A maker of moulded plastic consumer goods wants to add a folding camera quadcopter to its range. Its buyers are beginners and travellers who want pictures from the air, carry the aircraft in a bag, and fly it indoors or outdoors in dry weather.

The aircraft must open for flight and close again by hand, without tools or loose parts, and its arms must stay put in flight and in the bag. It must hold its place when the sticks are released, and warn of walls on all four sides. The camera is all it carries; on command it looks anywhere from level to straight down. The user changes the battery by hand and must not be able to fit it the wrong way. The battery charges away from the aircraft, from an ordinary 5 V USB supply. The maker's existing 2.4 GHz handset flies it.

Assembly is bench work with hand screwdrivers. The maker can't machine metal parts in series, so anything of metal has to be bought in. The aircraft sells at a gift price, and the cost target below matters as much as the flight time.

| Need | Target or limit |
|---|---|
| Yearly volume | 100,000 |
| Take-off mass | under 250 g, the limit of the lightest class in the main markets |
| Folded, with battery | within 155 x 130 x 105 mm |
| Hover on one charge | 12 minutes |
| Supply and hover power | 3.7 V nominal, 26 W |
| Full-throttle thrust | at least 1.3 times the weight |
| Camera tilt | 90 degrees, within 3 s |
| Wall warning | from 0.8 m, four sides |
| Full charge | within 2.5 hours |
| Works cost without handset | at most US$ 25 |

# The design

**1. Weight and loads**

I budget 215 g, which leaves 35 g under the limit. Hover then takes 2.11 N, or 0.53 N a rotor. For a clumsy landing I take twice the weight, 4.2 N, on one leg. Whether the hinge post and the arm's root bear 4.2 N x 62 mm = 0.26 N m is still to be worked out.

**2. Rotors as large as the bag allows**

Hover power falls as the rotors grow. The arms are 62 mm from hinge to shaft and the rotors 122 mm across.

- Ideal power of one rotor: 0.53 x √(0.53 / (2 x 1.225 x 0.0118)) = 2.3 W, so 9 W for four.
- At 35 % from battery to air, that is 26 W.
- The 3.7 V, 1800 mAh cell holds 6.66 Wh. Using 80 % gives 5.33 / 26 = 0.205 h, or 12.3 minutes.

The simple alternative is arms that fold end to end in one plane. With hinges 85 mm apart and pods of 20.8 mm, each arm could be only 32 mm long. With the same gap between them, the rotors would shrink to about 92 mm, hover would take 34 W, and the flight would end after 9 minutes.

**3. Two arms folded into one place**

Two 62 mm arms need 124 mm, and the hinges are 85 mm apart, so they must cross. The front hinges stand upright. The rear ones lean 11.5° inboard, so a rear arm dips as it folds: its motor sinks 62 x 0.195 x (1 + 0.465) = 17.7 mm and passes under the front arm. The lean lies in the plane of the open arm, so the open arm is level and its thrust has no moment about the hinge.

Upright rear hinges set 17.7 mm lower would do the same, but the open arm's underside would then be 7 mm off the ground, 8 mm below the belly.

The price is an order of folding (blades, rear arms, front arms). The folded rear legs also hang about 17 mm below the front ones, so the packed aircraft won't stand.

**4. A hinge with no bearings**

Steel pins and bushes would have to be bought in, and the cost target speaks against them. Each arm turns on a post moulded with the lower shell, tapering from 8.1 to 4.6 mm. The taper also lets the leaning posts leave the mould. A 1.7 x 14 screw through the post draws the upper shell's lug down on it, and a 0.2 mm PET shim carries the arm.

An acetal pin on a spring drops into a 40° dimple of the lug, open and packed. The spring gives about 6.5 N, so the hold is 6.5 x tan 40° x 6.5 mm = 35 mN m without friction, against 13 mN m of peak motor torque. The dimple lies 1.2° past the stop, so the pin presses the open arm against its wall.

**5. Arms that resist twist**

An arm is two ABS channels, 12.4 mm wide and 9.4 mm deep together, with 1.6 mm walls. Separately their twisting constant is 37 x 1.6³ / 3 = 51 mm⁴; as a closed tube it is 4 x 84² x 1.6 / 37 = 1,220 mm⁴. Six keys between ribs, and screws near both ends, bring the halves toward the second figure. The motor leads run inside.

**6. Motors and folding blades**

Bought 1503 brushless motors drive the rotors directly. Geared brushed motors cost less, but add a gear mesh and brushes that wear. At 3800 rpm/V a motor gives 2.5 mN m an ampere. Hover needs 2.2 x 2.5 = 5.5 mN m and full throttle 3.4 x 2.5 = 8.5, against 8 rated and 13 peak, so full throttle is for bursts. I expect 0.8 N a rotor there: 3.2 / 2.11 = 1.5 times the weight.

Fixed blades, laid fore and aft, would stick out 17 mm behind the packed tail. So each blade swings on a 1 x 4 mm steel pin, and also yields in a knock. At 10,700 rpm on a fresh cell a 0.7 g blade pulls 0.0007 x 0.030 x 1,120² = 26 N. The blades are PA6 for toughness; hub and cap are PA6-GF30, and each holds one end of the pin. The joint still needs an overspeed test.

At rest a blade droops 4.1° in its end play, with its tip over the hinge lug. It is moulded rising 6.5° beyond its neck, which leaves about 2.4 mm over the rear lug.

**7. Tilt drive inside the camera**

A servo in the hull would need a linkage and a place in the nose. Here the servo sits in the camera, and its output is pressed and screwed into the fixed left pod, so the camera turns itself. Even 12 g hung 10 mm off the axis would need only 1.2 mN m; the servo is rated at 7. The leads pass up through a window in the shelf above.

**8. A battery that can't go in wrong**

The given 3.7 V means a single cell, which charges from 5 V without a boost converter or balance leads. Hover draws 26 / 3.7 = 7 A, and the motors at full throttle 4 x 3.4 = 14 A, or about 17 A on a fresh cell, through 20 A blade contacts. The case slides in from the tail. Chamfers of 1.8 mm on its lower edges match rails in the mouth, so it won't enter upside down. Two side latches are the grip as well, and a bow between them limits the pinch. The USB socket is in the case's nose, so the battery charges only when it is out.

**9. What the aircraft sees**

- A box on the roof carries a board with an infrared receiver and emitter for each of four directions. The board and its baffles separate the two.
- A downward camera in the belly measures drift.
- The two aerials end in the front legs, 170 mm apart.

**10. How it is made**

At 100,000 a year the shells, arms, legs and cases are injection-moulded ABS, mostly with 1.0 to 1.6 mm walls and 0.5 to 2° of draft.

- Lower shell: five slides, for the side openings, the cheeks and the battery's mouth.
- Upper shell: slides for the louvres and the tail band's holes.
- Nose band: clear PC, painted silver except for two lamp spots.
- Lens window: acrylic. Obstacle window: black acrylic that passes infrared.
- Detent pin: moulded acetal. Spring: coiled to order.
- Shims and foam pads: die-cut.
- Four boards: main, obstacle, charging and lamp.
- Bought: motors, servo, cell, camera and video modules, connectors, pins and screws.

**Assembly**

1. Fit the downward camera, battery plug, hinge shims, tray and video module into the lower shell. The main board, wired to the plug, lies turned over on a rest in front of the nose until step 4.
2. Close the camera round its module, servo and pods; set it in the nose with one screw a side.
3. Build each arm: motor, detent pin, spring, cover, leg. Lower it onto its post.
4. Turn the main board back onto the tray and screw it down, plug in the other leads, add the lamp board and stand the button on its switch.
5. Build the roof with its obstacle head, plug in that lead, close the body with four hinge screws and two nose screws from below, and glue on the nose band.
6. Fit hubs, pins, blades and hub caps. Slide in the battery, which arrives finished.

For service the same six screws release the roof. A loop in the head's lead lets the roof lift far enough to unplug it, and one in the battery's pigtail lets the main board lift out and turn over.

**Check against the brief**

| Target | Verdict |
|---|---|
| 100,000 a year | to be tested, in a pilot run |
| Under 250 g | to be tested; 215 g budgeted |
| Folded size | met: about 139 x 114 x 94 mm over blades and legs, within 155 x 130 x 105 |
| 12 minutes | to be tested; 12.3 calculated |
| 3.7 V, 26 W | voltage met; power to be tested, with no margin; if a thrust stand shows under 35 %, blades or motors must change |
| Thrust 1.3 times weight | to be tested; 1.5 expected |
| Tilt 90° within 3 s | range met, 0 to 90° drawn; time to be tested, 2 s at 45°/s |
| Wall at 0.8 m | to be tested, in sunlight too; about 1 m expected |
| Charge within 2.5 h | to be tested; 1.8 Ah / 1.2 A = 1.5 h plus the taper |
| Arms stay put, no tools | no tools or loose parts: met, as all stays on its hinges and the detent yields to about 0.6 N at the motor, plus friction; hold in flight calculated, 35 against 13 mN m; hold in the bag to be tested |
| Holds its place; handset link | to be tested; the maker must first give the handset's protocol, and say if it can command the tilt and show the wall warning |
| Battery one way only | met, by its keyed edges, and by grips too wide to enter tail first: 36 mm even when pinched, for a 34 mm mouth |
| US$ 25 | not costed; plain hinges and moulded ABS serve it, but bought parts, moulding and labour must be priced before release |

Weak spots:

- The packed aircraft doesn't stand on its legs.
- Full throttle exceeds the motors' rated 8 mN m: 8.5 at 3.7 V, about 10.6 on a fresh cell. The controllers must limit how long it lasts.
- A hard pinch frees the battery's barbs by only about 0.2 mm, an estimate to be tested. The barbs must become lower, and the latches' strain over many changes be worked out.
- The lens window stands 0.3 mm proud of its ring and can be scratched; the ring must stand higher, or the window needs a hard coat.
- Nothing is sealed against rain.

The battery's lid is welded and its leads are soldered, as is the battery plug's pigtail. At the bench that would take an ultrasonic welder and a soldering iron, and the brief allows only screwdrivers. So the cell's supplier gets the moulded case and lid, the foam pads and the charging board, and delivers the battery finished. The main board arrives with the battery plug wired to it, and the obstacle and lamp boards with their leads soldered on. All this adds to the bought-in cost. Gluing the bands, hinge caps, windows, camera modules, obstacle cap and its rim isn't screwdriver work either: the maker has to be asked, or they need clips.

The plug is screwed down under the tray, so the main board has to wait outside while the tray goes in. On the nose alone it would tip, and cover the window for the camera's leads. So the shell sits in a cradle that is open under the nose for the camera, and has a rest in front for the board. The pigtail is about 47 mm long, and the way from the plug past the tray's front edge and over the window to the board takes about 40.

design.py (build123d, millimetres) builds the pieces and their assembly, and ends with product, the parts list, where each made piece names the folder of its shop programs. Its other words: bodies: what moves as one, the first standing still; joins: how the copies of a body hold; joints: a tree, each at 0 in the pose drawn; after: joints that move first; holds_by: the pair that keeps a setting, or hand, or load; stops: copies that meet at the end of a range; followers: pushed along until they touch; springs: their two ends; cables: drawn only; order: each copy with the way it comes from, and how far; show: about six seconds of the product at work; comes_out: pulls right out; limbs: a latch, tab or flap that bends as part of its piece; yearly: how many are made in a year; spec: the ratings, loads, sizes and flows of such a product; drives: what moves each axis; tools: tool points with their payload; balances: it walks, flies, swims or balances. Part 1 of 3:

FILE: design.py
"""Folding camera quadcopter. The nose points to -y, +x is the aircraft's left."""

import functools
import math

from build123d import *


SIDES = (1, -1)
WALL, HULL_WALL, ARM_WALL, DRAFT, PLAY = 1.2, 1.5, 1.6, 1, 0.2
COVE_R = HULL_WALL / 2  # of the tub's inside corners

# Axes
ARM_L, SWEEP = 62, 30  # hinge to rotor; open arm off the cross axis
FOLD, TILT = (116.3, 117.7), 90  # a front arm folds back and a rear arm forward, each until it lies on the hull; the camera's travel
FRONT_STOWED = 107.5  # packed, a front arm lies over the rear one's motor, with its leg outside that arm
SKEW = 11.5  # a rear hinge leans inboard, so that its arm dips under the front one as it folds
FRONT_HINGE, REAR_HINGE = (31.5, -42.5), (29.5, 42.5)
FRONT_ARM_Z, REAR_DROP = 36, 7  # seam of the front arms; the rear arms stand lower
TILT_Y, TILT_Z = -55, 26

# Arm: x runs from the hinge to the motor, z = 0 is the seam with its cover
ARM_W, ARM_UP, ARM_DOWN, ARM_EDGE = 12.4, 5, 4.4, 0.8
POD_D = 20.8
PAD_L, PAD_W, PAD_H = 20, 9.4, 0.8  # raised pad beside the motor, measured from the shaft
MOTOR_Z = 2.6  # floor of the pod
ARM_SEAM_X, FLANK_DENT, POD_DENT_W, DENT_Z = 13, (24, 39), 5, (-3, -1.4)  # groove across each flank; shallow dents in the cover's flanks and in its pod

# Leg: z = 0 is the underside of the arm's cover
DISH_D, DISH_H, DISH_TAB = 20.4, 2.6, 15.5
LEG_TOP, LEG_FOOT, LEG_FACET = 12.4, 7.2, 0.26  # across flats; chamfer as a share of that
FRONT_LEG = FRONT_ARM_Z - ARM_DOWN
REAR_LEG = FRONT_LEG - REAR_DROP

# Hull: a plan of four arcs, drawn in at each level by (z, side, nose, tail)
NOSE_Y, TAIL_Y, NOSE_BOW, TAIL_BOW = -61.5, 54, 2.4, 1.5
NOSE_W, TAIL_W, WAIST_Y = 22.4, 22.2, -4  # half widths
UPPER_WAIST, LOWER_WAIST = 24.8, 25.8
NOSE_R, TAIL_R, TAIL_FLARE = 6.5, 5, 3  # the tail's corners grow rounder as it draws in
BELLY_Z = 15  # the belly is flat
UPPER_LEVELS = [(33, 0, 0, 0), (37, 0.07, 0.07, 0.25), (41, 0.15, 0.15, 0.9), (45, 0.35, 0.4, 2.2), (49, 1.3, 2.1, 4.4), (53, 3.5, 5.9, 7.2), (57, 6.4, 10.5, 10.2)]
LOWER_LEVELS = [(42, 0, 0, 0), (37.2, 0.1, 0.1, 0.1), (35.8, 0.15, 0.15, 0.15), (23.5, 0.4, 0.4, 0.4), (18.8, 1.8, 0.6, 0.6), (BELLY_Z, 4.6, 1, 1)]
WAIST_STEPS = (0, 0, 1.45, 1.5, 1.2, 3)  # at those levels the flank steps in by so much more at the waist
ROOF_Y, ROOF_Z, ROOF_LONG_R, ROOF_CROSS_R, ROOF_EDGE_R = -16, 53.8, 290, 160, 3
DECK_H, DECK_FLANK = 2.4, 0.8
DECK = [(20, -20, 14), (28.5, -4, 14), (22.5, 50.5, 12)]  # half outline at DECK_Z
DECK_Z = 42
DECK_LIMIT = [(20.8, -20), (21.6, 10), (19.6, 48.6, 9), (-19.6, 48.6, 9), (-21.6, 10), (-20.8, -20)]
FRONT_SEAM, SIDE_SEAM, REAR_SEAM = FRONT_ARM_Z + ARM_UP + PLAY, 39, 34.8
SEAM = [(-22, FRONT_SEAM), (-14, SIDE_SEAM), (20, SIDE_SEAM), (29, REAR_SEAM)]  # between the shells, seen from the side
SILL, SILL_SLOPE, SILL_R = [(-32, 43.4), (-4, 42.8), (14, 42.4), (24, 41.2), (33, 39.2)], 2.4, 2  # its shoulder, seen from the side

# Hinges, in their arms' coordinates. Of each pair the first is the front hinge's, the second the rear one's
LUG_PLAN = ([(-13, -8.3, 2), (8.6, -8.3, 1.6), (8.6, 7.2, 3.2), (-12, 10.6, 12), (-21, 19.3, 2), (-26, 15, 2)],
            [(-24, -16, 2.4), (-19, -20.5, 2.4), (-9.6, -8.8, 9), (9.3, -8.8, 7), (9.3, 8.9, 5), (2.6, 9.6, 10), (-10, 15.8, 2.4)])
LUG_TOP, LUG_DOME_R, LUG_EDGE_R, LUG_SLOPE, LUG_DRAFT, LUG_BLEND_R = (11.1, 12.1), (45, 110), (1, 1.6), 7, 4, 2
JAW_PLAN = ([(-10, -8.3), (8.6, -8.3, 2), (8.6, 8.3, 8.2), (-2.2, 8.3, 8.2), (-14, 1.5)],
            [(-12, 4), (-6.9, 1), (-6.2, -7.9, 7.2), (5.5, -7.9, 14), (15, -4.8, 4), (15, 4.8, 4), (7.4, 8.5, 4), (2.6, 9.4, 10), (-6.5, 14)])
JAW_BOTTOM, JAW_EDGE_R, JAW_DRAFT = (-5.3, -8.4), (1.2, 2.4), (3.6, 0.6)
JAW_DENT = (0, 4, -6.1, -5)  # on the nose side of a rear jaw
CAP_D, CAP_T, CAP_SINK, CAP_HOLLOW = 9.6, 1.1, 0.8, 0.3

# Nose band: upright sections that fan round each corner, where it swells into a lobe, faceted about a level crease and tapering toward the lug
LOBE_X, LOBE_Y, CREASE_Z = 15.5, -55.6, 42.9  # the fan's centre; the lobes are fullest abeam of it
# (x, y, heading off the nose, reach at the crease, then set-back and height of the lower edge, the shoulder and the top edge)
NOSE_BAND = [(0, LOBE_Y, 0, 7.7, (0.15, 40.8), (0.2, 44.5), (0.6, 45.4)),
             (14, LOBE_Y, 0, 6.8, (0.15, 40.8), (0.2, 44.5), (0.6, 45.4)),
             (LOBE_X, LOBE_Y, 12, 7.8, (0.3, 39.9), (0.6, 44.6), (1.6, 45.8)),
             (LOBE_X, LOBE_Y, 38, 9.1, (0.5, 39.3), (1.2, 45.3), (2.9, 47.1)),
             (LOBE_X, LOBE_Y, 64, 9.7, (0.6, 39.1), (1.2, 45.7), (3.2, 47.7)),
             (LOBE_X, LOBE_Y, 90, 9.8, (0.5, 39), (1, 45.9), (3, 47.9)),
             (LOBE_X, -51.4, 90, 8.9, (0.4, 41.2), (0.5, 44.4), (1.9, 45.6))]
NOSE_BAND_TOP = NOSE_BAND[0][-1][1]
PINHOLES_X, PINHOLE_Z, PINHOLE_D = (0, 10), 44, 1.4

# Tail band
TAIL_BAND_Z, TAIL_BAND_T, TAIL_BAND_END = (41.8, 44.8), 1.2, 46  # it runs on across the tail

# Camera: its origin is on the tilt axis; sections are (y, half width, top, bottom, upper radius, lower radius)
CAMERA_FRONT = [(0, 12.4, 8.7, -13, 5.5, 2.6), (-6, 12.2, 8, -12.85, 6, 2.6), (-9.6, 12, 6.2, -12.7, 7, 2.6), (-10.2, 11.4, 5.6, -12.1, 6.5, 2)]
CAMERA_BACK = [(0, 12.4, 8.7, -13, 5.5, 2.6), (2.6, 12.3, 8.3, -12.7, 5.5, 2.6), (5.4, 12.2, 6.8, -11.6, 5.5, 3), (7.6, 11.6, 4.3, -9.6, 5, 3.5), (8.6, 10.4, 2, -7.6, 4, 3.5)]
BEZEL = [(-6, 11, 6.4, -10.4, 5.6, 5), (-11.2, 10.6, 5.8, -10, 5.4, 4.8), (-11.8, 10, 5.2, -9.4, 4.8, 4.2)]
BEZEL_RIM, BEZEL_SINK, TAB_GROOVES_X = 1, 0.3, (-1.8, -0.6, 0.6, 1.8)
LENS_Z, LENS_RING_D, LENS_D, LENS_RING_Y, LENS_DOME_R = -2.2, 11.8, 9, -12.6, 14.5
DRUM_D, DRUM_X = 16.2, (15.2, 20.6)
CHEEK_X, CHEEK_D = (20.7, 22.3), 16.6
BAY_Y, BAY_Z = -41.3, 35.8  # rear wall and ceiling of the camera's bay

# Obstacle head: its origin is the middle of the seam between box and cap
HEAD_Y, HEAD_Z = -13.6, 67.2
HEAD_W, HEAD_H, HEAD_R, HEAD_L, HEAD_CAP_L = 26, 16.8, 4.2, 20, 4
HEAD_BOX = [(y, HEAD_W / 2 - i, HEAD_H / 2 - i, -HEAD_H / 2 + j, HEAD_R, HEAD_R) for y, i, j in ((0, 0, 0), (HEAD_L - 2.2, 0.4, 0), (HEAD_L - 0.7, 0.9, 0.5), (HEAD_L, 2, 1.6))]
HEAD_FIELD_Y, HEAD_TAB, HEAD_LINES_X = (2.5, 13.5), (5, 3.6, 0.7), 7.5  # on its roof: a sunk field, a tab behind that, a groove along each side
RIM_W, RIM_H, RIM_R, RIM_T, RIM_FACE = 24.4, 15.6, 3.8, 1.2, 1.1
PLINTH_Y, PLINTH_Z, PLINTH_W, PLINTH_L = -6, 53, 26, 26
PLINTH_LEVELS = [(0, 0), (1.4, 0.1), (3.6, 2.6), (HEAD_Z - HEAD_H / 2 - PLINTH_Z, 3.6)]

# Motor and propeller: z = 0 is the motor's mounting face
BELL_D, BELL_Z, BELL_TOP, BELL_CHAMFER, BELL_EYE_D = 19, 3, 10.4, (2.2, 1.1), 12.4
HUB_D, HUB_FLANGE_D, HUB_H, BELL_BOSS_D = 8.4, 10.8, 1.6, 7.6
HUB_COLUMN = [(0.7, 1.3), (1.6, 2.3), (1.6, 5)]  # half of one
BLADE_PIVOT, EYE_D, EYE_T, END_PLAY = 3, 3.6, 2, 0.1  # the blades' eyes lie inside the boss
EYE_BORE, EYE_BACK = 1.15, 1.6  # the eye's back is flat, so that the scar of its gate clears the screw
PIN_D, PIN_L, PIN_BORE, PIN_FLOOR = 1, 4, 1.1, 0.5  # a blade's steel pin, ISO 2338, is a slip fit in hub and cap, so that each carries half its pull
HUB_CAP_RIM, HUB_CAP_H, HUB_CAP_T, HUB_WELL_D, PIN_SOCKET = 0.7, 1.7, 1.1, 4.3, 0.9  # the dome, and the seat of the screw in it
# Blade sections: (radius, leading edge, trailing edge, their heights off the blade's cone, thickness, camber)
BLADE = [(3.5, 1.25, -1.25, 0, 0, 1.15, 0), (6, 1.3, -1.3, 0, 0, 1.15, 0), (7.8, 1.9, -1.8, 0.15, -0.3, 1.2, 0.1), (9.6, 3.5, -3.6, 0.4, -1, 1.2, 0.35), (11.5, 5.1, -5.5, 0.6, -1.7, 1.2, 0.6),
         (15, 6.6, -7.4, 0.6, -2.7, 1.2, 0.9), (20, 7.6, -8.3, 0.4, -3.5, 1.1, 1.1), (27, 7.7, -8.3, -0.1, -3.8, 1, 1.1), (35, 7.3, -7.6, -0.6, -3.9, 1, 1),
         (44, 6.2, -6.4, -1.15, -3.7, 0.9, 0.85), (52, 4.8, -4.7, -1.6, -3.4, 0.8, 0.6), (57, 3.7, -3.6, -1.9, -3.2, 0.8, 0.45), (61.4, 2.5, -2.4, -2.2, -3.05, 0.7, 0.3)]
BLADE_EDGE, BLADE_TIP = 0.6, (61.2, 2.1, 25)  # the tip: its radius from the shaft, its rounding, and its half angle
BLADE_HANG = math.degrees(math.atan(2 * END_PLAY / (HUB_D / 2 - BLADE_PIVOT + EYE_BACK)))  # at rest a blade hangs in its end play, on the hub's rim and under the cap
BLADE_CONE, NECK_END = 6.5, 7.8  # beyond its neck it is moulded rising, so that its tip clears the hinge's lug as it hangs
BLADE_SWING, BLADES_STOWED = (-88.7, 89.7), (-88, 79)  # each way until its neck meets the hub
STOWED_ROTOR = (78, -88)  # a front and a rear hub stand so far off their arms when all blades lie toward the nose


# Thread-forming screws: (thread, pilot, clearance, boss, counterbore)
SMALL_D, SMALL_PILOT, SMALL_CLEAR, SMALL_BOSS, SMALL_WELL = 1.4, 1.1, 1.6, 3.4, 3
PILOT_DEEP = 4.8
SHELL_D, SHELL_PILOT, SHELL_CLEAR, SHELL_BOSS, SHELL_WELL = 1.7, 1.35, 1.9, 3.8, 3.6

# Hinge: a tapered post of the lower shell, screwed to the lug. Heights run along the post, from the jaw's face
JAW_FACE, KNUCKLE_H, REBATE_X = (-2.8, -4.1), 8, 9.1  # that face, off the arm's seam; the lug over it; the end of the cover's rebate
POST_D, POST_TAPER, POST_SPIGOT, LUG_BOSS_D = 4.6, SKEW + DRAFT, 1, 6.6  # at the lug; the taper lets a leaning post leave the mould
LUG_SOLID_X = (-1.6, -3)  # a lug is hollow inboard of this
HINGE_SCREW_L, HINGE_SEAT = 14, (-3.9, -5.7)  # its head bears in the jaw
SHUT_OFF_LEAN = 4  # of a notch's sides, where the mould's halves meet
STOP_X, STOP_END, STOP_PLAY, ROOT_ROOM_D = 5.2, (10, 7.4), 0.03, ARM_W + 0.8  # each shell has half of the wall that stops the open arm
FRONT_MOUTH, REAR_MOUTH_Y = (-39.4, -35.8, 35.6), (39.7, 48)  # notches in the hull for the motors' leads: from y to y, and down to z
SHIM_D, SHIM_BORE, SHIM_T = 12, 8.4, PLAY  # the arm turns on it

# Detent: a sprung pin in the arm's root, whose nose drops into a dimple of the lug
DETENT_X, DETENT_D, DETENT_NOSE_R, DETENT_Z, DETENT_TRAVEL = 6.5, 3.6, 2.2, 3.7, (-0.1, 0.85)  # DETENT_Z: the centre of the nose
DETENT_FLANGE_D, DETENT_FLANGE_Z, DETENT_STEM_D, DETENT_GATE_SINK, SLEEVE_D = 4.2, (2.5, 3.3), 2.1, 0.35, 6.5
DIMPLE_SLOPE, DIMPLE_LEAD = 40, 1.2  # a dimple lies so many degrees past the stop, so that the pin holds the arm against it
SPRING_D, SPRING_WIRE, SPRING_COILS, SPRING_FREE, SPRING_SEAT = 3.2, 0.45, 3, 4.9, -1.4
SPRING_L = DETENT_FLANGE_Z[0] - SPRING_SEAT

# Inside the arm
PAD_SCREW_X, PAD_SCREW_Z, ROOT_SCREW_X, ROOT_SCREW_Z = ARM_L - 15, 4.4, 13.2, -3
ARM_KEYS, ARM_KEY = (17, 29, 41), (4, 1.1, 2.2)  # the cover's keys stand between ribs of the arm, so that both twist as one tube
ROOT_WINDOW_X, ROOT_WINDOW_Z = (4.4, -2.8), (2.8, 6.2)  # the root is open behind this and between these heights on the post, so that the leads go free of the folded arm
POD_BORE, MOTOR_PCD, MOTOR_SCREW_D = 18.2, 10, 1.6
POD_SLOT_X, POD_SLOT = -2.9, (11.4, 4.2)  # in the pod's floor; the motor's plug passes
AERIAL_HOLE = 3.4  # from the pod into the leg; a U.FL plug passes
LEG_SCREW_Y, LEG_BOSS_D, LEG_BOSS_Z, LEG_SCREW_L = 7.8, 3, -1.8, 8  # two screws clamp leg, cover and pod

# Inside the body
NOSE_SCREW = (8, -44.2)  # a driver reaches it behind the camera
LAMP_X, LAMP_Z, LAMP_PEG_D, LAMP_PEG_Y = 14.5, 42.8, 3, -57.4  # the band's pegs lead the lamps' light out
LAMP_BOARD_W, LAMP_BOARD_H, LAMP_BOARD_Y, BOARD_T = 35, 9, -54, 1
TAIL_PEG_X, TAIL_PEG_D = 8, 1.8
GATE_ROOM = 0.6  # for the vestige of a gate, where a neighbour covers it
BUTTON_Y, BUTTON_D, BUTTON_FLANGE_D, BUTTON_Z = -27.5, 7, 8.8, 50.6
BUTTON_TRAVEL, BUTTON_SLACK = 0.25, 0.4  # the switch's stroke, and the room over the flange that keeps it from being pressed by the shell
ROOF_DIMPLE_Y, ROOF_DIMPLE_D = -54.5, 3
ROOF_SEAM = [(15.6, -62), (17.6, -54), (19.4, -34), (19.8, -14)]  # groove round the bonnet
BONNET_CREASE, DECK_LINE_Y = [(17.4, -43), (17.4, -32), (15.8, -24), (16.2, -33)], (26, 44)
GROOVE_W, GROOVE_DEEP, DENT_DEEP = 0.5, 0.25, 0.2  # a dent strips out of the mould
GILLS_Y, GILLS_Z, GILL_H = (-39.8, -32), (23.4, 24.8, 26.2, 27.6), 0.8  # behind each cheek
LOUVRES_Y, LOUVRES_Z, LOUVRE_H, STUD_Y, STUD_Z, STUD_D = (-3, 7), (44.3, 45.4, 46.5), 0.55, 17, 45.4, 2.6
SIDE_PANEL, SIDE_PANEL_T = [(-9.8, 38), (-9.5, 24.6), (14, 24.2), (21.6, 33), (22, 38)], 1.2
SIDE_STEP, SIDE_STEP_T = [(-17, 38), (-16.7, 30.5), (-13.5, 27.6), (-8, 27.6), (-8, 38)], 0.6  # before the panel
ARM_REST, ARM_REST_T = [(23.8, 38), (24, 26), (26.4, 26), (26.6, 38)], 0.95  # a folded rear arm lies on it
SIDE_SLOT = [(-6, 32, 0.5), (18.2, 32, 0.5), (19.4, 34.9, 0.5), (-6, 34.9, 0.5)]
BELLY_VENTS_Y, BELLY_VENT_X, BELLY_VENT_W, BELLY_VENT_Z = (-1, 8, 17), (19.4, 28), 3.4, 22.8
FLOOR_Z, SHELF_Z = BELLY_Z + HULL_WALL, BAY_Z + HULL_WALL
FLOW_Y, MODULE_W, FLOW_LENS_D, FLOW_H = -35, 8, 5, 3.6  # downward camera
PLUG_WAY = (7.6, 3.4)  # a slot that passes a signal plug or a camera's flat lead
SHELF_WINDOW = (-4, 4, -51, -42.8)  # the camera's leads slide through it as it tilts
POD_SCREW_X, POD_SCREW_Y, KEY_W, KEY_DEEP = 22.2, -5.5, 1.5, 0.9
TRAY_Z, TRAY_T, TRAY_W, TRAY_Y = 30.7, 1.1, 36, (-30, 46)
TRAY_RAMP, TRAY_RIB_H = (28, 5.2, 3.2), 3.4  # width, run and rise of the ramp that leads the battery under the tray; the rib under the button
GUIDE_TOP, GUIDE_FLARE, BRACE_X = 21.5, (2.6, 7), 10.9  # walls that guide the battery, their lead-in, and the braces of its front stop
TRAY_SCREWS = [(s * 19.6, y) for y in (-18, 26) for s in SIDES]
BOARD_W, BOARD_L, BOARD_R, BOARD_Z, BOARD_HOLE = 38, 70, 2, 40.5, 1.7
BOARD_SCREWS = [(s * 15.5, t * 12) for t in SIDES for s in SIDES]
VIDEO_W, VIDEO_L, VIDEO_Y, VIDEO_Z, VIDEO_T, VIDEO_SCREW_X = 24, 20, -10, 34.4, 0.8, 9.8
HEAD_SCREW_X, HEAD_PLUG_Y, HEAD_LEAD_Y = 5.6, -3, -8

# Battery: a 103052 cell and its charging board in a case that slides in from the tail
PACK_W, PACK_Y, PACK_Z, PACK_WALL, PACK_TAIL_T = 33.4, (-22.4, 55), (FLOOR_Z + 0.1, 29.4), 1, 1.5
CELL_W, CELL_L, CELL_T, CELL_Y, FOAM_T, FOAM_W, FOAM_L, FOAM_R = 30, 52, 10, 26, 1, 24, 36, 2
CUSHION_T, CUSHION_H, BULKHEAD_T, BULKHEAD_NOTCH = 1.5, 5, 1.2, (9, 7.4)  # foam at each end of the cell; the wall before it, and width and sill of its leads' notch
PACK_FILLET, PORT_LEAN = 0.5, 3.5  # of its inside corners; of the sides of its port
PACK_KEY = 1.8  # its lower edges are chamfered, so it enters one way up only
# A latch on each side, outside the closed case: pinched together, the two free the battery and are its grip
LATCH_Y, LATCH_GAP, LATCH_T, LATCH_TAPER, LATCH_H, LATCH_SWING = (40, 62), 1.3, 1.4, 0.45, 4.7, 5.2  # the arm thickens toward its root
BARB_L, BARB_H, JAMB_Y, LATCH_PLAY, GRIP_Y, GRIP_TALL, GRIP_LIP = 3.4, 0.8, 50.5, 0.3, 55.4, 10.5, 1.3
GRIP_TRAVEL = (1.9, 2.8)  # at the tail and at its tip, until it lies on the bow between the two grips
CHARGER_W, CHARGER_L, CHARGER_Y, CHARGER_Z, CHARGER_PEG_X, CHARGER_PEG_Y, CHARGER_PEG_D = 30.4, 18, -12.1, 19, 12.8, 6.4, 1.6
CHARGE_LAMP, CHARGE_LAMP_HOLE, PACK_VENTS_X, PACK_VENT = (-7.4, 6.6), 2.4, (-13, -10.4, -7.8), (1.2, 9, -14.5)
PLUG_W, PLUG_L, PLUG_H, PLUG_Z, PLUG_SCREW_X, BLADE_X, CONTACT = 8.8, 5, 4.5, CHARGER_Z + BOARD_T, 7.4, 2.5, (0.6, 5, 2.6)
PLUG_GAP, CONTACT_LEAD_IN = 0.3, 0.5  # the case stops on the shell, so far short of the plug's face
PLUG_Y, SOCKET_L, USB_X, USB_W = PACK_Y[0] - PLUG_GAP - PLUG_L / 2, 6.6, 9.8, 8.4  # micro-B socket

# Inside the camera and the head
JOURNAL_D, JOURNAL_X, SPLINE_D, SPLINE_FLAT = 6, 9.6, 3.4, 1.2
SERVO_X, SERVO_T, SERVO_Z, SERVO_OUT_X = (-6.3, 6.7), 6.2, (-10.2, 3.3), 12.6
SPLINE_PRESS, HORN_FLOOR, CAMERA_LEAD_Z = 0.04, 1, -4.5  # the left pod is the servo's horn: pressed on, and screwed
CAMERA_SCREW = (9.3, -8.6)
MODULE_Y, WINDOW_Y, WINDOW_RIM_T, WINDOW_FLAT, ACRYLIC_INDEX = (-4.2, -10.2), -11.3, 0.9, 0.4, 1.49  # the window is gated on a flat of its rim
SENSOR_W, SENSOR_Y, SENSOR_Z, SENSOR_PLAY = 22, (-2.7, 17.3), -0.5, 0.1  # the board parts the emitters under it from the receivers on it
HEAD_SLIT = (2, 8.4)
HEAD_EYE_D, HEAD_EYE_Z, HEAD_OPENING, BAFFLE_T = 3, 2.2, (19, 10.4), 1.2  # each opening is two, with a baffle between

# Inside the motor
BASE_D, BASE_H, TUBE_D, TUBE_H, SHAFT_D = 15, 2.2, 5.4, 7.2, 1.5
BEARING_D, BEARING_H, BEARINGS_Z = 4, 2, (0.6, 5.2)  # 681X
STATOR_D, STATOR_H, STATOR_Z, SLOTS, POLES, AIR_GAP, BELL_BORE = 15, 3, 4.2, 9, 12, 0.2, 17.6
NOSE_D, NOSE_FLAT, NOSE_TOP, PROP_SCREW_D = 3.6, 3, 11.5, 2  # the bell's flatted nose drives the hub
NOSE_THREAD = 3.4
MOTOR_KV, MOTOR_OHMS, FULL_RPM, FULL_AMPS = 3800, 0.21, 9600, 3.4  # wound for one cell: rpm a volt, lead to lead, and at full throttle on 3.7 V

# Bought parts of the main board
SOCKET_W, SOCKET_D, SOCKET_H, GRIP_H = 6, 2.9, 4.25, 1.2  # JST SH, 4 poles
MOTOR_SOCKET, MOTOR_MOUTH_Y, MOTOR_PLUG_IN, MOTOR_GRIP, MOTOR_PINS_X = (13, 7.5, 2), 4.2, 4, 1.6, (3, 1, -3)  # Molex Pico-Lock 2.0, three of its 4 poles
MOTOR_SOCKET_AT = (11.8, 28.9)
SWITCH_W, SWITCH_H, SWITCH_BODY_H, SWITCH_PLUNGER_D = 6, 5, 3.5, 3.5


# ---------------------------------------------------------------- shapes that many pieces share

def lean(height, draft=DRAFT):
    return abs(height) * math.tan(math.radians(draft))


def outline(corners, inset=0, z=0):
    """A closed wire through corners (x, y) or (x, y, radius), drawn in by inset."""
    points = [Vector(c[0], c[1], z) for c in corners]
    turn = math.copysign(1, sum(a.cross(b).Z for a, b in zip(points, points[1:] + points[:1])))
    ends = []
    for k, corner in enumerate(corners):
        a, b = (points[k] - points[k - 1]).normalized(), (points[(k + 1) % len(points)] - points[k]).normalized()
        na, nb = (Vector(-v.Y, v.X) * turn for v in (a, b))
        tip = points[k] + (na + nb) * (inset / (1 + na.dot(nb)))
        radius = max(corner[2] - inset * math.copysign(1, a.cross(b).Z * turn), 0.3) if len(corner) > 2 and corner[2] else 0
        reach = radius * math.tan(math.radians(a.get_angle(b)) / 2)
        ends.append((tip - a * reach, a, tip + b * reach))
    edges = []
    for (start, way, end), following in zip(ends, ends[1:] + ends[:1]):
        if (end - start).length > 1e-6:
            edges.append(Edge.make_tangent_arc(start, way, end))
        edges.append(Edge.make_line(end, following[0]))
    return Wire(edges)


def oblong(x0, x1, y0, y1, radius=0):
    return [(x0, y0, radius), (x1, y0, radius), (x1, y1, radius), (x0, y1, radius)]


def centred(width, length, radius=0, x=0, y=0):
    return oblong(x - width / 2, x + width / 2, y - length / 2, y + length / 2, radius)


def both_sides(half):
    return half + [(-c[0], *c[1:]) for c in reversed(half)]


def stack(corners, levels, on=Plane.XY):
    """A ruled loft of one outline through levels (height, inset)."""
    return Solid.make_loft([on * outline(corners, inset, z) for z, inset in levels], ruled=True)


def drafted(corners, z0, z1, inset=0, on=Plane.XY, draft=DRAFT):
    """An outline that has its size at z0 and narrows by the draft toward z1."""
    return stack(corners, [(z0, inset), (z1, inset + lean(z1 - z0, draft))], on)


def turned(profile, x=0, y=0, on=Plane.XY):
    """A solid of revolution from (diameter, z), closed along its axis."""
    points = [(0, 0, profile[0][1]), *((d / 2, 0, z) for d, z in profile), (0, 0, profile[-1][1])]
    return Solid.revolve(Face(Wire.make_polygon(points)), 360, Axis.Z).moved(on.location * Pos(x, y))


def peg(d, z0, z1, x=0, y=0, on=Plane.XY, draft=DRAFT):
    """A boss or core pin of diameter d at z0 that narrows toward z1."""
    return turned([(d, z0), (d - 2 * lean(z1 - z0, draft), z1)], x, y, on)


def brick(x0, x1, y0, y1, z0, z1):
    return Solid.make_box(abs(x1 - x0), abs(y1 - y0), abs(z1 - z0), Plane((min(x0, x1), min(y0, y1), min(z0, z1))))


def pair(*shapes):
    """Features of the left side, and their mirror images."""
    return [*shapes, *(s.mirror(Plane.YZ) for s in shapes)]


FORWARD = Plane.XZ  # sketch in (x, z), heights toward the nose
SIDEWAYS = Plane.YZ  # sketch in (y, z), heights toward the left


# ---------------------------------------------------------------- the skin

def plan(waist, z, side=0, nose=0, tail=0, nose_r=NOSE_R):
    front, rear = (NOSE_W - side, NOSE_Y + NOSE_BOW + nose), (TAIL_W - side, TAIL_Y - TAIL_BOW - tail)
    with BuildSketch() as sketch:
        with BuildLine():
            ThreePointArc((-front[0], front[1]), (0, NOSE_Y + nose), front)
            ThreePointArc((-rear[0], rear[1]), (0, TAIL_Y - tail), rear)
            for s in SIDES:
                ThreePointArc((s * front[0], front[1]), (s * (waist - side), WAIST_Y), (s * rear[0], rear[1]))
        make_face()
        ends = sketch.vertices().group_by(Axis.Y)
        fillet(ends[0], nose_r - min(side, nose, 2))
        fillet(sketch.vertices().filter_by(lambda v: abs(v.Y - rear[1]) < 0.01), max(min(TAIL_R + TAIL_FLARE * (tail - side), 13) - min(side, tail), 3))
    return sketch.face().outer_wire().moved(Pos(0, 0, z))


def crown(lift):
    """All that lies under the roof's doubly curved face, raised by lift."""
    half, top = 32, ROOF_Z + lift
    with BuildPart() as under:
        with BuildSketch(Plane.XZ.offset(-ROOF_Y)):
            with BuildLine():
                edge = top - ROOF_CROSS_R + math.sqrt(ROOF_CROSS_R ** 2 - half ** 2)
                ThreePointArc((-half, edge), (0, top), (half, edge))
                Polyline((half, edge), (half, BELLY_Z), (-half, BELLY_Z), (-half, edge))
            make_face()
        revolve(axis=Axis((0, ROOF_Y, ROOF_Z - ROOF_LONG_R), (1, 0, 0)), revolution_arc=30)
    return under.part.rotate(Axis((0, ROOF_Y, ROOF_Z - ROOF_LONG_R), (1, 0, 0)), -15)


@functools.cache
def upper_hull(wall=0):
    """The canopy, or the room that lies wall inside it."""
    rise = ROOF_Z + DECK_H + 0.5 - DECK_Z
    with BuildPart() as hull:
        add(Solid.make_loft([plan(UPPER_WAIST, z - wall / 2, side + wall, nose + wall, tail + wall) for z, side, nose, tail in UPPER_LEVELS]))
        add(crown(-wall), mode=Mode.INTERSECT)
        fillet(hull.faces().sort_by(Axis.Z)[-1].edges(), ROOF_EDGE_R - wall)
        add(stack(both_sides(DECK), [(DECK_Z + z, 1.3 * wall + z * DECK_FLANK) for z in (0, rise)]) & crown(DECK_H - wall) & drafted(DECK_LIMIT, DECK_Z, ROOF_Z + 4, wall))
    return hull.part


def roof_z(x, y):
    return ROOF_Z - (y - ROOF_Y) ** 2 / (2 * ROOF_LONG_R) - x ** 2 / (2 * ROOF_CROSS_R)


@functools.cache
def lower_hull(wall=0):
    """The tub, or the room that lies wall inside it."""
    levels = [plan(LOWER_WAIST - step, z + wall * (1 if z == BELLY_Z else 0.3), side + wall * (0.4 if z == BELLY_Z else 1), nose + wall, tail + wall)
              for (z, side, nose, tail), step in zip(LOWER_LEVELS, WAIST_STEPS)]
    foot = [(BAY_Y + wall + lean(BAY_Z - BELLY_Z, 0.6), BELLY_Z + wall, COVE_R), (BAY_Y + 8, BELLY_Z + wall), (BAY_Y + 8, 0)] if wall else [(BAY_Y + lean(BAY_Z, 0.6), 0)]
    bay = [(-90, BAY_Z + wall), (BAY_Y + wall, BAY_Z + wall, COVE_R + wall), *foot, (-90, 0)]
    return Solid.make_loft(levels, ruled=True) - stack(bay, [(-40, 0), (40, 0)], SIDEWAYS)


def above_seam():
    return stack([(-150, FRONT_SEAM), *SEAM, (150, REAR_SEAM), (150, 150), (-150, 150)], [(-150, 0), (150, 0)], SIDEWAYS)


def sill():
    """The ledge that runs down each side from the front lug to the rear one."""
    sections = []
    for y, z in SILL:
        wide = LOWER_WAIST - (LOWER_WAIST - NOSE_W) * ((y - WAIST_Y) / (TAIL_Y - WAIST_Y)) ** 2
        half = [(wide + 0.1, REAR_SEAM - 1), (wide - 0.15, z, SILL_R), (wide - SILL_SLOPE, z + SILL_SLOPE)]
        sections.append(FORWARD * outline(both_sides(half), 0, -y))
    return Solid.make_loft(sections)


def flank_relief(corners, high):
    """A field that stands so high on the left flank, under the sill, with bevelled edges."""
    flank = LOWER_WAIST - WAIST_STEPS[2]
    face = Solid.make_loft([plan(flank + high, z, side) for z, side, *_ in ((SIDE_SEAM, 0.15), LOWER_LEVELS[3])], ruled=True)
    return stack(corners, [(flank - 1.3, -1.3), (flank + high + 0.2, high + 0.2)], SIDEWAYS) & face


def arm_place(side, rear):
    x, y = REAR_HINGE if rear else FRONT_HINGE
    angle = SWEEP if rear else -SWEEP
    return Pos(side * x, y, FRONT_ARM_Z - rear * REAR_DROP) * Rot(0, 0, angle if side > 0 else 180 - angle)


def at_hinge(shape, rear):
    """From an open arm's coordinates to the left front or left rear hinge."""
    return shape.moved(arm_place(1, rear))


def pivot(rear):
    """The post's own frame in an arm's coordinates: z = 0 is the jaw's face."""
    return Rot(0, -SKEW * rear, 0) * Pos(0, 0, JAW_FACE[rear])


def slab(rear, z0, z1, end=30):
    """What lies between two heights on the post, up to end along the arm."""
    return brick(-30, end, -30, 30, z0, z1).moved(pivot(rear))


def post_top(rear):
    return (pivot(rear) * Pos(0, 0, KNUCKLE_H + POST_SPIGOT)).position


def post(rear, play=0):
    cone = turned([(POST_D + play + 2 * (KNUCKLE_H - z) * lean(1, POST_TAPER), z) for z in (-0.8, KNUCKLE_H + 2 * POST_SPIGOT)])
    return cone.moved(pivot(rear)) & brick(-10, 10, -10, 10, -10, post_top(rear).Z)


def seam_over_arm(rear):
    return (REAR_SEAM + REAR_DROP if rear else FRONT_SEAM) - FRONT_ARM_Z


def lug_crown(rear):
    """The middle of a lug's top, which falls toward the arm."""
    return Pos(post_top(rear).X, 0, LUG_TOP[rear]) * Rot(0, LUG_SLOPE, 0)


def lug(rear, wall=0, roof=0):
    """From the foot of the canopy up to its domed top, or the room that lies wall and roof inside it."""
    foot, seam, r = UPPER_LEVELS[0][0] - FRONT_ARM_Z + rear * REAR_DROP - 3 * wall, seam_over_arm(rear), LUG_DOME_R[rear]
    with BuildPart() as part:
        add(drafted(LUG_PLAN[rear], foot, LUG_TOP[rear] + 4, wall - lean(seam - foot, LUG_DRAFT), draft=LUG_DRAFT))
        with Locations(lug_crown(rear) * Pos(0, 0, -r)):
            Sphere(r - roof, rotation=(0, 90, 0), mode=Mode.INTERSECT)
        if not wall:
            fillet(part.faces().filter_by(GeomType.SPHERE).edges(), LUG_EDGE_R[rear])
    return part.part


@functools.cache
def canopy():
    """The upper hull with its four lugs blended in."""
    with BuildPart() as skin:
        add(upper_hull())
        for rear in (False, True):
            add(pair(at_hinge(lug(rear), rear)))
            fillet(skin.edges(Select.NEW).filter_by(lambda edge: edge.center().Z > UPPER_LEVELS[0][0] + 0.1), LUG_BLEND_R)
    return skin.part


def cheek_outline():
    r, lap = CHEEK_D / 2, 1
    with BuildSketch(SIDEWAYS.offset(CHEEK_X[0] - 1)) as sketch:
        with Locations((TILT_Y, TILT_Z)):
            Circle(r)
        Polygon((TILT_Y, TILT_Z - r), (BAY_Y + lap, TILT_Z - r + 1), (BAY_Y + lap, BAY_Z + lap), (TILT_Y, BAY_Z + lap), (TILT_Y, TILT_Z), align=None)
    return sketch.sketch


def cheek():
    """The plate on which a side pod of the camera is screwed."""
    with BuildPart() as plate:
        extrude(cheek_outline(), amount=4)
        add(drafted(oblong(*CHEEK_X, -70, -30), BAY_Z + 2, BELLY_Z, draft=0.5), mode=Mode.INTERSECT)
    return plate.part


def arm_half(height, wall=0, skew=0):
    """Round root, beam and pod from the seam up or down to height; the root's back leans by skew."""
    way = math.copysign(1, height)
    knee, half = height - way * ARM_EDGE, ARM_W / 2
    levels = [(-way, wall - lean(1)), (height - way * wall, wall + lean(height))] if wall else [(0, 0), (knee, lean(knee)), (height, lean(knee) + ARM_EDGE)]
    pod = levels if wall else [(0, 0), (height, lean(height, 2))]
    beam = lambda back: [(back, -half, half - 0.1), (ARM_L, -half), (ARM_L, half), (back, half, half - 0.1)]
    return Solid.make_loft([outline(beam(lean(z, skew) - half), inset, z) for z, inset in levels], ruled=True) + turned([(POD_D - 2 * i, z) for z, i in pod], ARM_L)


def leg_section(across):
    a, b = across / 2, across * (0.5 - LEG_FACET)
    return both_sides([(b, -a, across / 8), (a, -b, across / 8), (a, b, across / 8), (b, a, across / 8)])


def leg_post(length, wall=0):
    rows = [(-WALL / 2 - 1 + wall, LEG_TOP + 0.2, wall), (0.7 - length + wall / 2, LEG_FOOT, wall)] + ([] if wall else [(-length, LEG_FOOT, 0.6)])
    return Solid.make_loft([outline(leg_section(across), inset, z) for z, across, inset in rows], ruled=True)


def case_skin(sections, wall=0, ruled=True):
    """A loft along y through a case's sections, or the room in it."""
    way, last = math.copysign(1, sections[-1][0]), sections[-1][0]
    wires = []
    for y, half, top, bottom, r_top, r_bottom in sections:
        corners = both_sides([(half, bottom, r_bottom), (half, top, r_top)])
        wires.append(FORWARD * outline(corners, wall, -(y - way * wall * y / last if y else -way * wall / 2)))
    return Solid.make_loft(wires, ruled=ruled)


def blade_station(r):
    """The blade's section at a radius as it is moulded, on a smooth curve through the table."""
    rows = [(at, lead, trail, *(z + lean(max(at - NECK_END, 0), BLADE_CONE) for z in heights), thick, camber) for at, lead, trail, *heights, thick, camber in BLADE]
    k = max(min(sum(row[0] <= r for row in rows) - 1, len(rows) - 2), 0)
    a, b, before, after = rows[k], rows[k + 1], rows[max(k - 1, 0)], rows[min(k + 2, len(rows) - 1)]
    h = b[0] - a[0]
    t = (r - a[0]) / h
    return [(1 + 2 * t) * (1 - t) ** 2 * a[i] + t * (1 - t) ** 2 * h * (b[i] - before[i]) / (b[0] - before[0])
            + t * t * (3 - 2 * t) * b[i] + t * t * (t - 1) * h * (after[i] - a[i]) / (after[0] - a[0]) for i in range(len(a))]


BLADE_RADII = [BLADE[0][0] + (BLADE[-1][0] - BLADE[0][0]) * (k / 19) ** 1.5 for k in range(20)]


def blade_foil():
    """The counter-clockwise blade, from its pivot along +x."""
    sections = []
    for r, lead, trail, z_lead, z_trail, thick, camber in map(blade_station, BLADE_RADII):
        x, edge = r - BLADE_PIVOT, max(BLADE_EDGE, thick - (lead - trail - 3) / 4 - 0.2)
        faces = [[Vector(x, lead, z_lead + s * edge / 2), Vector(x, (lead + trail) / 2, (z_lead + z_trail + s * thick) / 2 + camber), Vector(x, trail, z_trail + s * edge / 2)] for s in SIDES]
        sections.append(Wire([Edge.make_spline(faces[0], parameters=[0, 1, 2]), Edge.make_line(faces[0][2], faces[1][2]),
                              Edge.make_spline(faces[1][::-1], parameters=[0, 1, 2]), Edge.make_line(faces[1][0], faces[0][0])]))
    reach, radius, angle = BLADE_TIP
    point = reach - BLADE_PIVOT + radius / math.sin(math.radians(angle)) - radius
    shears = [(0, -lean(point, angle)), (point, 0, radius), (0, lean(point, angle))]
    return Solid.make_loft(sections) & stack(shears, [(-9, 0), (9, 0)])


# ---------------------------------------------------------------- upper shell and what sits on it

def on_side(corners, x0, x1, draft=2):
    """A feature of the left wall that a side core forms, from its floor at x0 outward."""
    return stack(corners, [(x0, 0), (x1, -lean(x1 - x0, draft))], SIDEWAYS)


def upper_side_marks(reach=30):
    """Louvres and a round dimple above the sill."""
    floor = UPPER_WAIST - 0.85
    louvres = [on_side(oblong(*LOUVRES_Y, z - LOUVRE_H / 2, z + LOUVRE_H / 2), floor - 0.15 * k, reach, 0.5) for k, z in enumerate(LOUVRES_Z)]
    return [*louvres, peg(STUD_D, floor - 0.45, reach, STUD_Y, STUD_Z, SIDEWAYS, -1)]


def tail_holes(reach=TAIL_Y + 4):
    return [peg(TAIL_PEG_D + 0.1, 4.9 - TAIL_Y, -reach, s * TAIL_PEG_X, sum(TAIL_BAND_Z) / 2, FORWARD, 0) for s in SIDES]


def stop_side(rear):
    """An open arm bears on a wall on this side of it, and folds to the other."""
    return 1 if rear else -1


def swing_room(rear, z0, z1, reach=26):
    """What an arm sweeps near its hinge, drafted from z0; one edge stops the open arm."""
    half, back = ARM_W / 2 + STOP_PLAY, post_top(rear).X * 0.8
    edge = [(-reach, reach), (-1, 1), (-1, half + PLAY), (STOP_X - 0.5, half + PLAY), (STOP_X, half), (STOP_END[rear], half), (STOP_END[rear], reach), (reach, reach), (reach, -reach), (-reach, -reach)]
    levels = [(z, lean(z0, 0.6) - lean(z - z0, 0.6)) for z in (z0, z1)]
    return stack([(x, y * stop_side(rear)) for x, y in edge], levels) + peg(ROOT_ROOM_D, z0, z1, back, draft=-0.6)


def stop_wall(rear):
    """The upper half of the wall that stops the open arm; it hangs from the lug."""
    seam = seam_over_arm(rear)
    with BuildPart() as wall:
        add(drafted(LUG_PLAN[rear], seam, 0, PLAY))
        add(drafted(oblong(PLAY / 2, 20, -20, 20), 0, seam, draft=-SHUT_OFF_LEAN), mode=Mode.INTERSECT)
        add(swing_room(rear, seam, -1), mode=Mode.SUBTRACT)
    return wall.part


def rear_lug_pad():
    """Under the lug's rim, and down to the leaning face that the arm turns under."""
    seam = seam_over_arm(True)
    pad = drafted(LUG_PLAN[True], seam + 4, 0, 0.6) & slab(True, KNUCKLE_H, 30) & brick(-30, 30, -30, ARM_W / 2 + 0.5, 0, seam + 4)
    return at_hinge(pad, True) & drafted(oblong(LOWER_WAIST - WAIST_STEPS[2] - 0.4, 50, SEAM[-1][0] - 1.5, 60), REAR_SEAM + 4, BELLY_Z)


def lug_room(rear):
    """The lug is hollow toward the hull and round its boss, and solid over the detent's track and the stop."""
    x, z, s = post_top(rear).X, (-ARM_DOWN, LUG_TOP[rear]), stop_side(rear)
    inboard = drafted(oblong(-30, LUG_SOLID_X[rear], -30, 30), *z).rotate(Axis.Z, -s * SWEEP)
    over_stop = drafted(oblong(-0.6, 20, *sorted((s * (ARM_W / 2 - 0.2), s * 20))), *z, draft=-0.6)
    with BuildPart() as room:
        add([inboard, peg(2 * DETENT_X - 3.4, *z, x / 2), drafted(oblong(-8, DETENT_X, *sorted((s * 2.6, s * 9)), 1), *z)])
        add(lug(rear, HULL_WALL + 0.4, CAP_SINK + WALL), mode=Mode.INTERSECT)
        add([peg(LUG_BOSS_D + 0.2, *z[::-1], x, draft=0.6), drafted(oblong(0, DETENT_X, -0.9, 0.9), *z[::-1], draft=0.6), over_stop], mode=Mode.SUBTRACT)
    return room.part


def dimple(rear, angle):
    """The cone in the lug that the detent's nose lies in when the arm is folded by angle."""
    nose = (pivot(rear).inverse() * Pos(DETENT_X, 0, DETENT_Z)).position
    slope = math.radians(DIMPLE_SLOPE)
    apex = nose.Z + DETENT_NOSE_R / math.cos(slope) + lean(nose.X * math.radians(DIMPLE_LEAD), DIMPLE_SLOPE)
    cone = turned([(2 * (apex - z) / math.tan(slope), z) for z in (KNUCKLE_H - 0.1, nose.Z + DETENT_NOSE_R + PLAY)], nose.X)
    return cone.moved(pivot(rear) * Rot(0, 0, -stop_side(rear) * angle))


def cap_seat(rear):
    return turned([(CAP_D + PLAY, -CAP_SINK), (CAP_D + PLAY + 2 * lean(2, LUG_SLOPE + 3), 2 - CAP_SINK)]).moved(lug_crown(rear))


def lug_holes(rear):
    """The post's socket, the screw's pilot hole, the cap's seat, and the dimples for the open and the packed arm."""
    top = post_top(rear)
    packed = FOLD[rear] if rear else FRONT_STOWED
    return [post(rear, PLAY / 2), peg(SHELL_PILOT, top.Z, LUG_TOP[rear], top.X, draft=0), cap_seat(rear), dimple(rear, -DIMPLE_LEAD), dimple(rear, packed + DIMPLE_LEAD)]


def lamp_notches():
    return pair(stack([(LAMP_X + s * (LAMP_PEG_D / 2 + w), z) for s, w, z in ((-1, 0.35, FRONT_SEAM - 1), (1, 0.35, FRONT_SEAM - 1), (1, 0.05, LAMP_Z + LAMP_PEG_D / 2 + 0.05), (-1, 0.05, LAMP_Z + LAMP_PEG_D / 2 + 0.05))],
                      [(-LAMP_PEG_Y - 0.6, 0), (-NOSE_Y + 1, 0)], FORWARD))

def button_bore():
    mouth, d = BUTTON_Z + BUTTON_SLACK, BUTTON_D + 2 * PLAY
    return turned([(d + 0.7, BUTTON_Z - 1), (d + 0.7, mouth), (d, mouth + 0.5), (d - 0.07, ROOF_Z + 1)], 0, BUTTON_Y)


def roof_grooves():
    """Round the bonnet and down the nose, a crease on each side of the bonnet, and a line along the deck."""
    track = [(x + s * GROOVE_W / 2, y, 60 if 0 < k < len(ROOF_SEAM) - 1 and y > -50 else 0) for s in SIDES for k, (x, y) in list(enumerate(ROOF_SEAM))[::s]]
    sunk = upper_hull().moved(Pos(0, GROOVE_DEEP / 2, -GROOVE_DEEP))
    upright = lambda corners: stack(corners, [(NOSE_BAND_TOP, 0), (ROOF_Z + DECK_H + 1, 0)])
    lines = [oblong(-GROOVE_W / 2, GROOVE_W / 2, *ends) for ends in ((NOSE_Y - 1, ROOF_DIMPLE_Y - ROOF_DIMPLE_D), DECK_LINE_Y)]
    return [*pair(upright(track) - sunk, upright(BONNET_CREASE) - crown(-2 * GROOVE_DEEP)), *(upright(line) - sunk for line in lines)]


@functools.cache
def make_upper_shell():
    seat = centred(PLINTH_W, PLINTH_L, 4, y=PLINTH_Y)
    with BuildPart() as shell:
        add(canopy())
        add([*roof_grooves(), tail_band(PLAY / 2)], mode=Mode.SUBTRACT)
        add(sill())
        add(above_seam(), mode=Mode.INTERSECT)
        add(pair(rear_lug_pad(), *[at_hinge(stop_wall(rear), rear) for rear in (False, True)]))
        add(upper_hull(HULL_WALL), mode=Mode.SUBTRACT)
        for rear in (False, True):
            add(pair(at_hinge(lug_room(rear), rear)), mode=Mode.SUBTRACT)
            add(pair(*[at_hinge(hole, rear) for hole in lug_holes(rear)]), mode=Mode.SUBTRACT)
        # seat of the plinth, with its screws and the way for the head's lead
        add(drafted(seat, ROOF_Z + DECK_H, PLINTH_Z - WALL, -WALL - 0.3) & upper_hull(HULL_WALL / 2))
        add(drafted(seat, ROOF_Z + DECK_H + 1, PLINTH_Z, -0.1 - lean(4, 3), draft=3), mode=Mode.SUBTRACT)
        add(drafted(centred(3, 2 * GATE_ROOM, 0.4, y=PLINTH_Y + PLINTH_L / 2), PLINTH_Z, ROOF_Z + DECK_H + 1, draft=-DRAFT), mode=Mode.SUBTRACT)
        with BuildSketch(Plane.XY.offset(PLINTH_Z)):
            with Locations(*[(s * HEAD_SCREW_X, PLINTH_Y) for s in SIDES]):
                Circle(SHELL_CLEAR / 2)
            with Locations((0, HEAD_LEAD_Y)):
                RectangleRounded(*PLUG_WAY, 0.6, rotation=90)
        extrude(amount=-2 * WALL, mode=Mode.SUBTRACT)
        # guide of the power button, and the dimple on the bonnet
        add(peg(BUTTON_D + 2 * WALL + 0.4, roof_z(0, BUTTON_Y) - WALL / 2, BUTTON_Z + BUTTON_SLACK, 0, BUTTON_Y))
        add(button_bore(), mode=Mode.SUBTRACT)
        add(peg(ROOF_DIMPLE_D, roof_z(0, ROOF_DIMPLE_Y) + 1, roof_z(0, ROOF_DIMPLE_Y) - 0.3, 0, ROOF_DIMPLE_Y, draft=15), mode=Mode.SUBTRACT)
        for s in SIDES:
            x, y = s * NOSE_SCREW[0], NOSE_SCREW[1]
            add(peg(SHELL_BOSS + 0.2, roof_z(x, y) - WALL / 2, FRONT_SEAM, x, y))
            add(peg(SHELL_PILOT, FRONT_SEAM, roof_z(x, y) - 2, x, y, draft=0), mode=Mode.SUBTRACT)
        # a rib keeps the lamp board down
        add(drafted(centred(1.3, 3.4, y=LAMP_BOARD_Y - BOARD_T / 2), roof_z(0, LAMP_BOARD_Y) - WALL / 2, SHELF_Z + LAMP_BOARD_H + PLAY))
        add([*lamp_notches(), *pair(*upper_side_marks()), *tail_holes()], mode=Mode.SUBTRACT)
    return shell.part


def band_seat(foot=BAY_Z):
    """The faces of the two shells that the nose band lies on."""
    return [Solid.make_loft([plan(LOWER_WAIST, z, -0.02, -0.02) for z in (foot, FRONT_SEAM + 0.1)], ruled=True), upper_hull()]


def band_section(x, y, heading, reach, low, shoulder, top):
    """It starts inside the hull, and its underside and top are drafted."""
    on = Plane((x, y, 0), x_dir=Vector(0, -1).rotate(Axis.Z, heading), z_dir=Vector(-1, 0).rotate(Axis.Z, heading))
    face = [(reach - back, z) for back, z in (low, (0, CREASE_Z), shoulder, top)]
    return on * outline([(1, low[1] - lean(reach)), *face, (1, top[1] + lean(reach))])


def band_relief():
    """In the band's back, over the upper shell's gate."""
    return drafted(oblong(-3, 3, FRONT_SEAM - 1, CREASE_Z), -NOSE_Y - 1, GATE_ROOM - NOSE_Y, on=FORWARD, draft=SHUT_OFF_LEAN)


def make_nose_band():
    middle, *lobe = NOSE_BAND
    with BuildPart() as band:
        add(Solid.make_loft([band_section(-lobe[0][0], *lobe[0][1:]), band_section(*middle), band_section(*lobe[0])]))
        add(pair(Solid.make_loft([band_section(*row) for row in lobe], ruled=True)))
        for seat in band_seat():
            add(seat, mode=Mode.SUBTRACT)
        add(band_relief(), mode=Mode.SUBTRACT)
        add(pair(peg(LAMP_PEG_D, -NOSE_Y - 0.3, -LAMP_PEG_Y, LAMP_X, LAMP_Z, FORWARD)))
        for x in PINHOLES_X:
            face = middle[3] - LOBE_Y - NOSE_BOW * (x / NOSE_W) ** 2
            add(peg(PINHOLE_D + 0.4, face + 0.5, face - 0.6, x, PINHOLE_Z, FORWARD, 20), mode=Mode.SUBTRACT)
    return band.part


def tail_band_skin(out):
    low, high = UPPER_LEVELS[2:4]
    return Solid.make_loft([plan(UPPER_WAIST, z, side - out, nose, tail - out) for z, side, nose, tail in ((low[0] - 1, *low[1:3], low[3] - 0.3), high)], ruled=True)


def tail_band(play=0):
    """Without its pegs; with play, its seat in the blends of the rear lugs."""
    low, high = TAIL_BAND_Z
    return (tail_band_skin(TAIL_BAND_T + play) & drafted(oblong(-30, 30, low - play, high + play), play - TAIL_BAND_END, -TAIL_Y - 3, on=FORWARD)) - upper_hull()


def make_tail_band():
    with BuildPart() as band:
        add(tail_band())
        add(pair(peg(TAIL_PEG_D, 1.2 - TAIL_Y, 3.9 - TAIL_Y, TAIL_PEG_X, sum(TAIL_BAND_Z) / 2, FORWARD)))
    return band.part


def make_hinge_cap():
    """z = 0 lies in the lug's seat; it covers the tip of the hinge's screw."""
    r = CAP_D / 2
    with BuildPart() as cap:
        with BuildSketch(Plane.XZ):
            Polygon((0, CAP_HOLLOW), (1.2, CAP_HOLLOW), (1.5, 0), (r, 0), (r - 0.12, CAP_T - 0.35), (r - 0.45, CAP_T), (r - 1.2, CAP_T), (r - 1.6, CAP_T - 0.25), (r - 2, CAP_T - 0.1), (0, CAP_T), align=None)
        revolve(axis=Axis.Z)
    return cap.part


def make_power_button():
    """A cap that stands on the switch's plunger, so that the upper shell is lowered over it."""
    top, stem = roof_z(0, BUTTON_Y) + 0.2 - BUTTON_Z, BOARD_Z + BOARD_T + SWITCH_H - BUTTON_Z
    r, socket, rim = BUTTON_D / 2, SWITCH_PLUNGER_D / 2 + 0.05, stem - 0.9
    with BuildPart() as button:
        with BuildSketch(Plane.XZ):
            Polygon((0, top - WALL), (socket - 0.55, top - WALL), (socket - 0.45, stem), (socket, stem), (socket + 0.15, rim), (socket + 1.05, rim), (socket + 1.15, -1),
                    (BUTTON_FLANGE_D / 2, -1), (BUTTON_FLANGE_D / 2, 0), (r, 0), (r - 0.05, top - 0.3), (r - 0.35, top), (0, top), align=None)
        revolve(axis=Axis.Z)
    return button.part


# ---------------------------------------------------------------- lower shell and what it carries

def hinge_well(rear):
    """The room over a jaw: down to the face that carries the arm, and beyond the cover's rebate down to the cone that the arm's underside sweeps."""
    skew, r = math.radians(SKEW * rear), REBATE_X - 2 * PLAY
    under = -(ARM_DOWN + PLAY) / math.cos(skew) - JAW_FACE[rear]
    cone = turned([(80, -30), *((2 * x, under - x * math.tan(skew)) for x in (40, 1))])
    table = stack([(-20, -stop_side(rear) * r), (r, -stop_side(rear) * r, r), (r, stop_side(rear) * 20), (-20, stop_side(rear) * 20)], [(0, 0), (-12, -lean(12, SKEW / 4))])
    seam = seam_over_arm(rear)
    above_stop = drafted(oblong(-PLAY / 2, 20, -20, 20), -PLAY, seam + 1, draft=-SHUT_OFF_LEAN)
    well = swing_room(rear, JAW_BOTTOM[rear] - 1, seam + 1) - (cone + table).moved(pivot(rear))
    behind = drafted(oblong(-30, -ARM_W / 2 - 0.15, -30, 30), JAW_BOTTOM[rear] - 2, seam + 2, draft=0.6).rotate(Axis.Z, SWEEP)  # a front jaw rises along the hull
    return (well if rear else well - behind) + above_stop


def jaw_dent():
    face = Plane((0, min(corner[1] for corner in JAW_PLAN[True]), 0), x_dir=(1, 0, 0), z_dir=(0, -1, 0))
    return stack(oblong(*JAW_DENT, 0.5), [(1, -1), (-DENT_DEEP - 0.15, 0.2)], face)


def jaw_room(grow=0):
    """A rear jaw is cored from below."""
    return drafted(oblong(2.2, 7.6, -4.6, 5.4, 1.5), JAW_BOTTOM[True] - 1, JAW_FACE[True] - WALL + grow, -grow, draft=3)


def jaw(rear):
    """A rounded bowl under the arm's root, with the lower half of the stop's wall and the post."""
    top, seat = post_top(rear), HINGE_SEAT[rear]
    with BuildPart() as part:
        add(drafted(JAW_PLAN[rear], seam_over_arm(rear), JAW_BOTTOM[rear], draft=JAW_DRAFT[rear]))
        fillet(part.edges().group_by(Axis.Z)[0], JAW_EDGE_R[rear])
        add([hinge_well(rear), *([jaw_dent(), jaw_room()] if rear else [])], mode=Mode.SUBTRACT)
        add(post(rear))
        add(turned([(SHELL_WELL + 0.1, JAW_BOTTOM[rear] - 1), (SHELL_WELL, seat), (SHELL_CLEAR, seat), (SHELL_CLEAR + 0.22, top.Z)], top.X), mode=Mode.SUBTRACT)
    return at_hinge(part.part, rear) & drafted(oblong(PACK_W / 2 if rear else sum(CHEEK_X) / 2, 60, -70, 70), FRONT_SEAM + 2, BELLY_Z)


def lead_mouths():
    """The rear one goes down to the jaw's face, and clears the arm's root."""
    *span, z = FRONT_MOUTH
    inner, outer, (fore, aft) = PACK_W / 2 + 2, REAR_HINGE[0] - ARM_W / 2 + 0.8, REAR_MOUTH_Y
    rear = drafted([(inner, fore), (outer, fore), (outer, aft - 3), (outer + 3, aft), (inner, aft)], BELLY_Z + 7, FRONT_SEAM, draft=-SHUT_OFF_LEAN)
    return [drafted(oblong(PACK_W / 2, LOWER_WAIST, *span), z, FRONT_SEAM + 1, draft=-DRAFT), rear & at_hinge(slab(True, 0, 30), True)]


def barb_pocket():
    """Before the jamb of the battery's mouth, for the barb of its latch."""
    outer = PACK_W / 2 + LATCH_GAP + LATCH_T
    return drafted(oblong(outer - 1, outer + BARB_H + PLAY, REAR_MOUTH_Y[1] - 3, JAMB_Y), PACK_Z[1] - LATCH_H - 0.3, FRONT_SEAM, draft=-0.6)


def lower_side_marks(reach=30):
    """The air slot of the left wall, and the holes of its cheek."""
    slot = on_side(SIDE_SLOT, LOWER_WAIST - 4.4, reach, 1)
    screw = peg(SMALL_CLEAR, CHEEK_X[0] - 0.3, reach, TILT_Y + POD_SCREW_Y, TILT_Z, SIDEWAYS, 0)
    dimple = peg(5, CHEEK_X[1] - 0.3, reach, TILT_Y + 1, TILT_Z, SIDEWAYS, -2)
    return [slot, screw, dimple]


def belly_vents():
    """Notches through the chine."""
    return pair(*[drafted(oblong(*BELLY_VENT_X, y - BELLY_VENT_W / 2, y + BELLY_VENT_W / 2), BELLY_VENT_Z, BELLY_Z - 1, draft=-SHUT_OFF_LEAN) for y in BELLY_VENTS_Y])


def gills():
    return [stack(oblong(*GILLS_Y, z - GILL_H / 2, z + GILL_H / 2), [(NOSE_W, 0), (LOWER_WAIST, 0)], SIDEWAYS) - lower_hull(DENT_DEEP) for z in GILLS_Z]
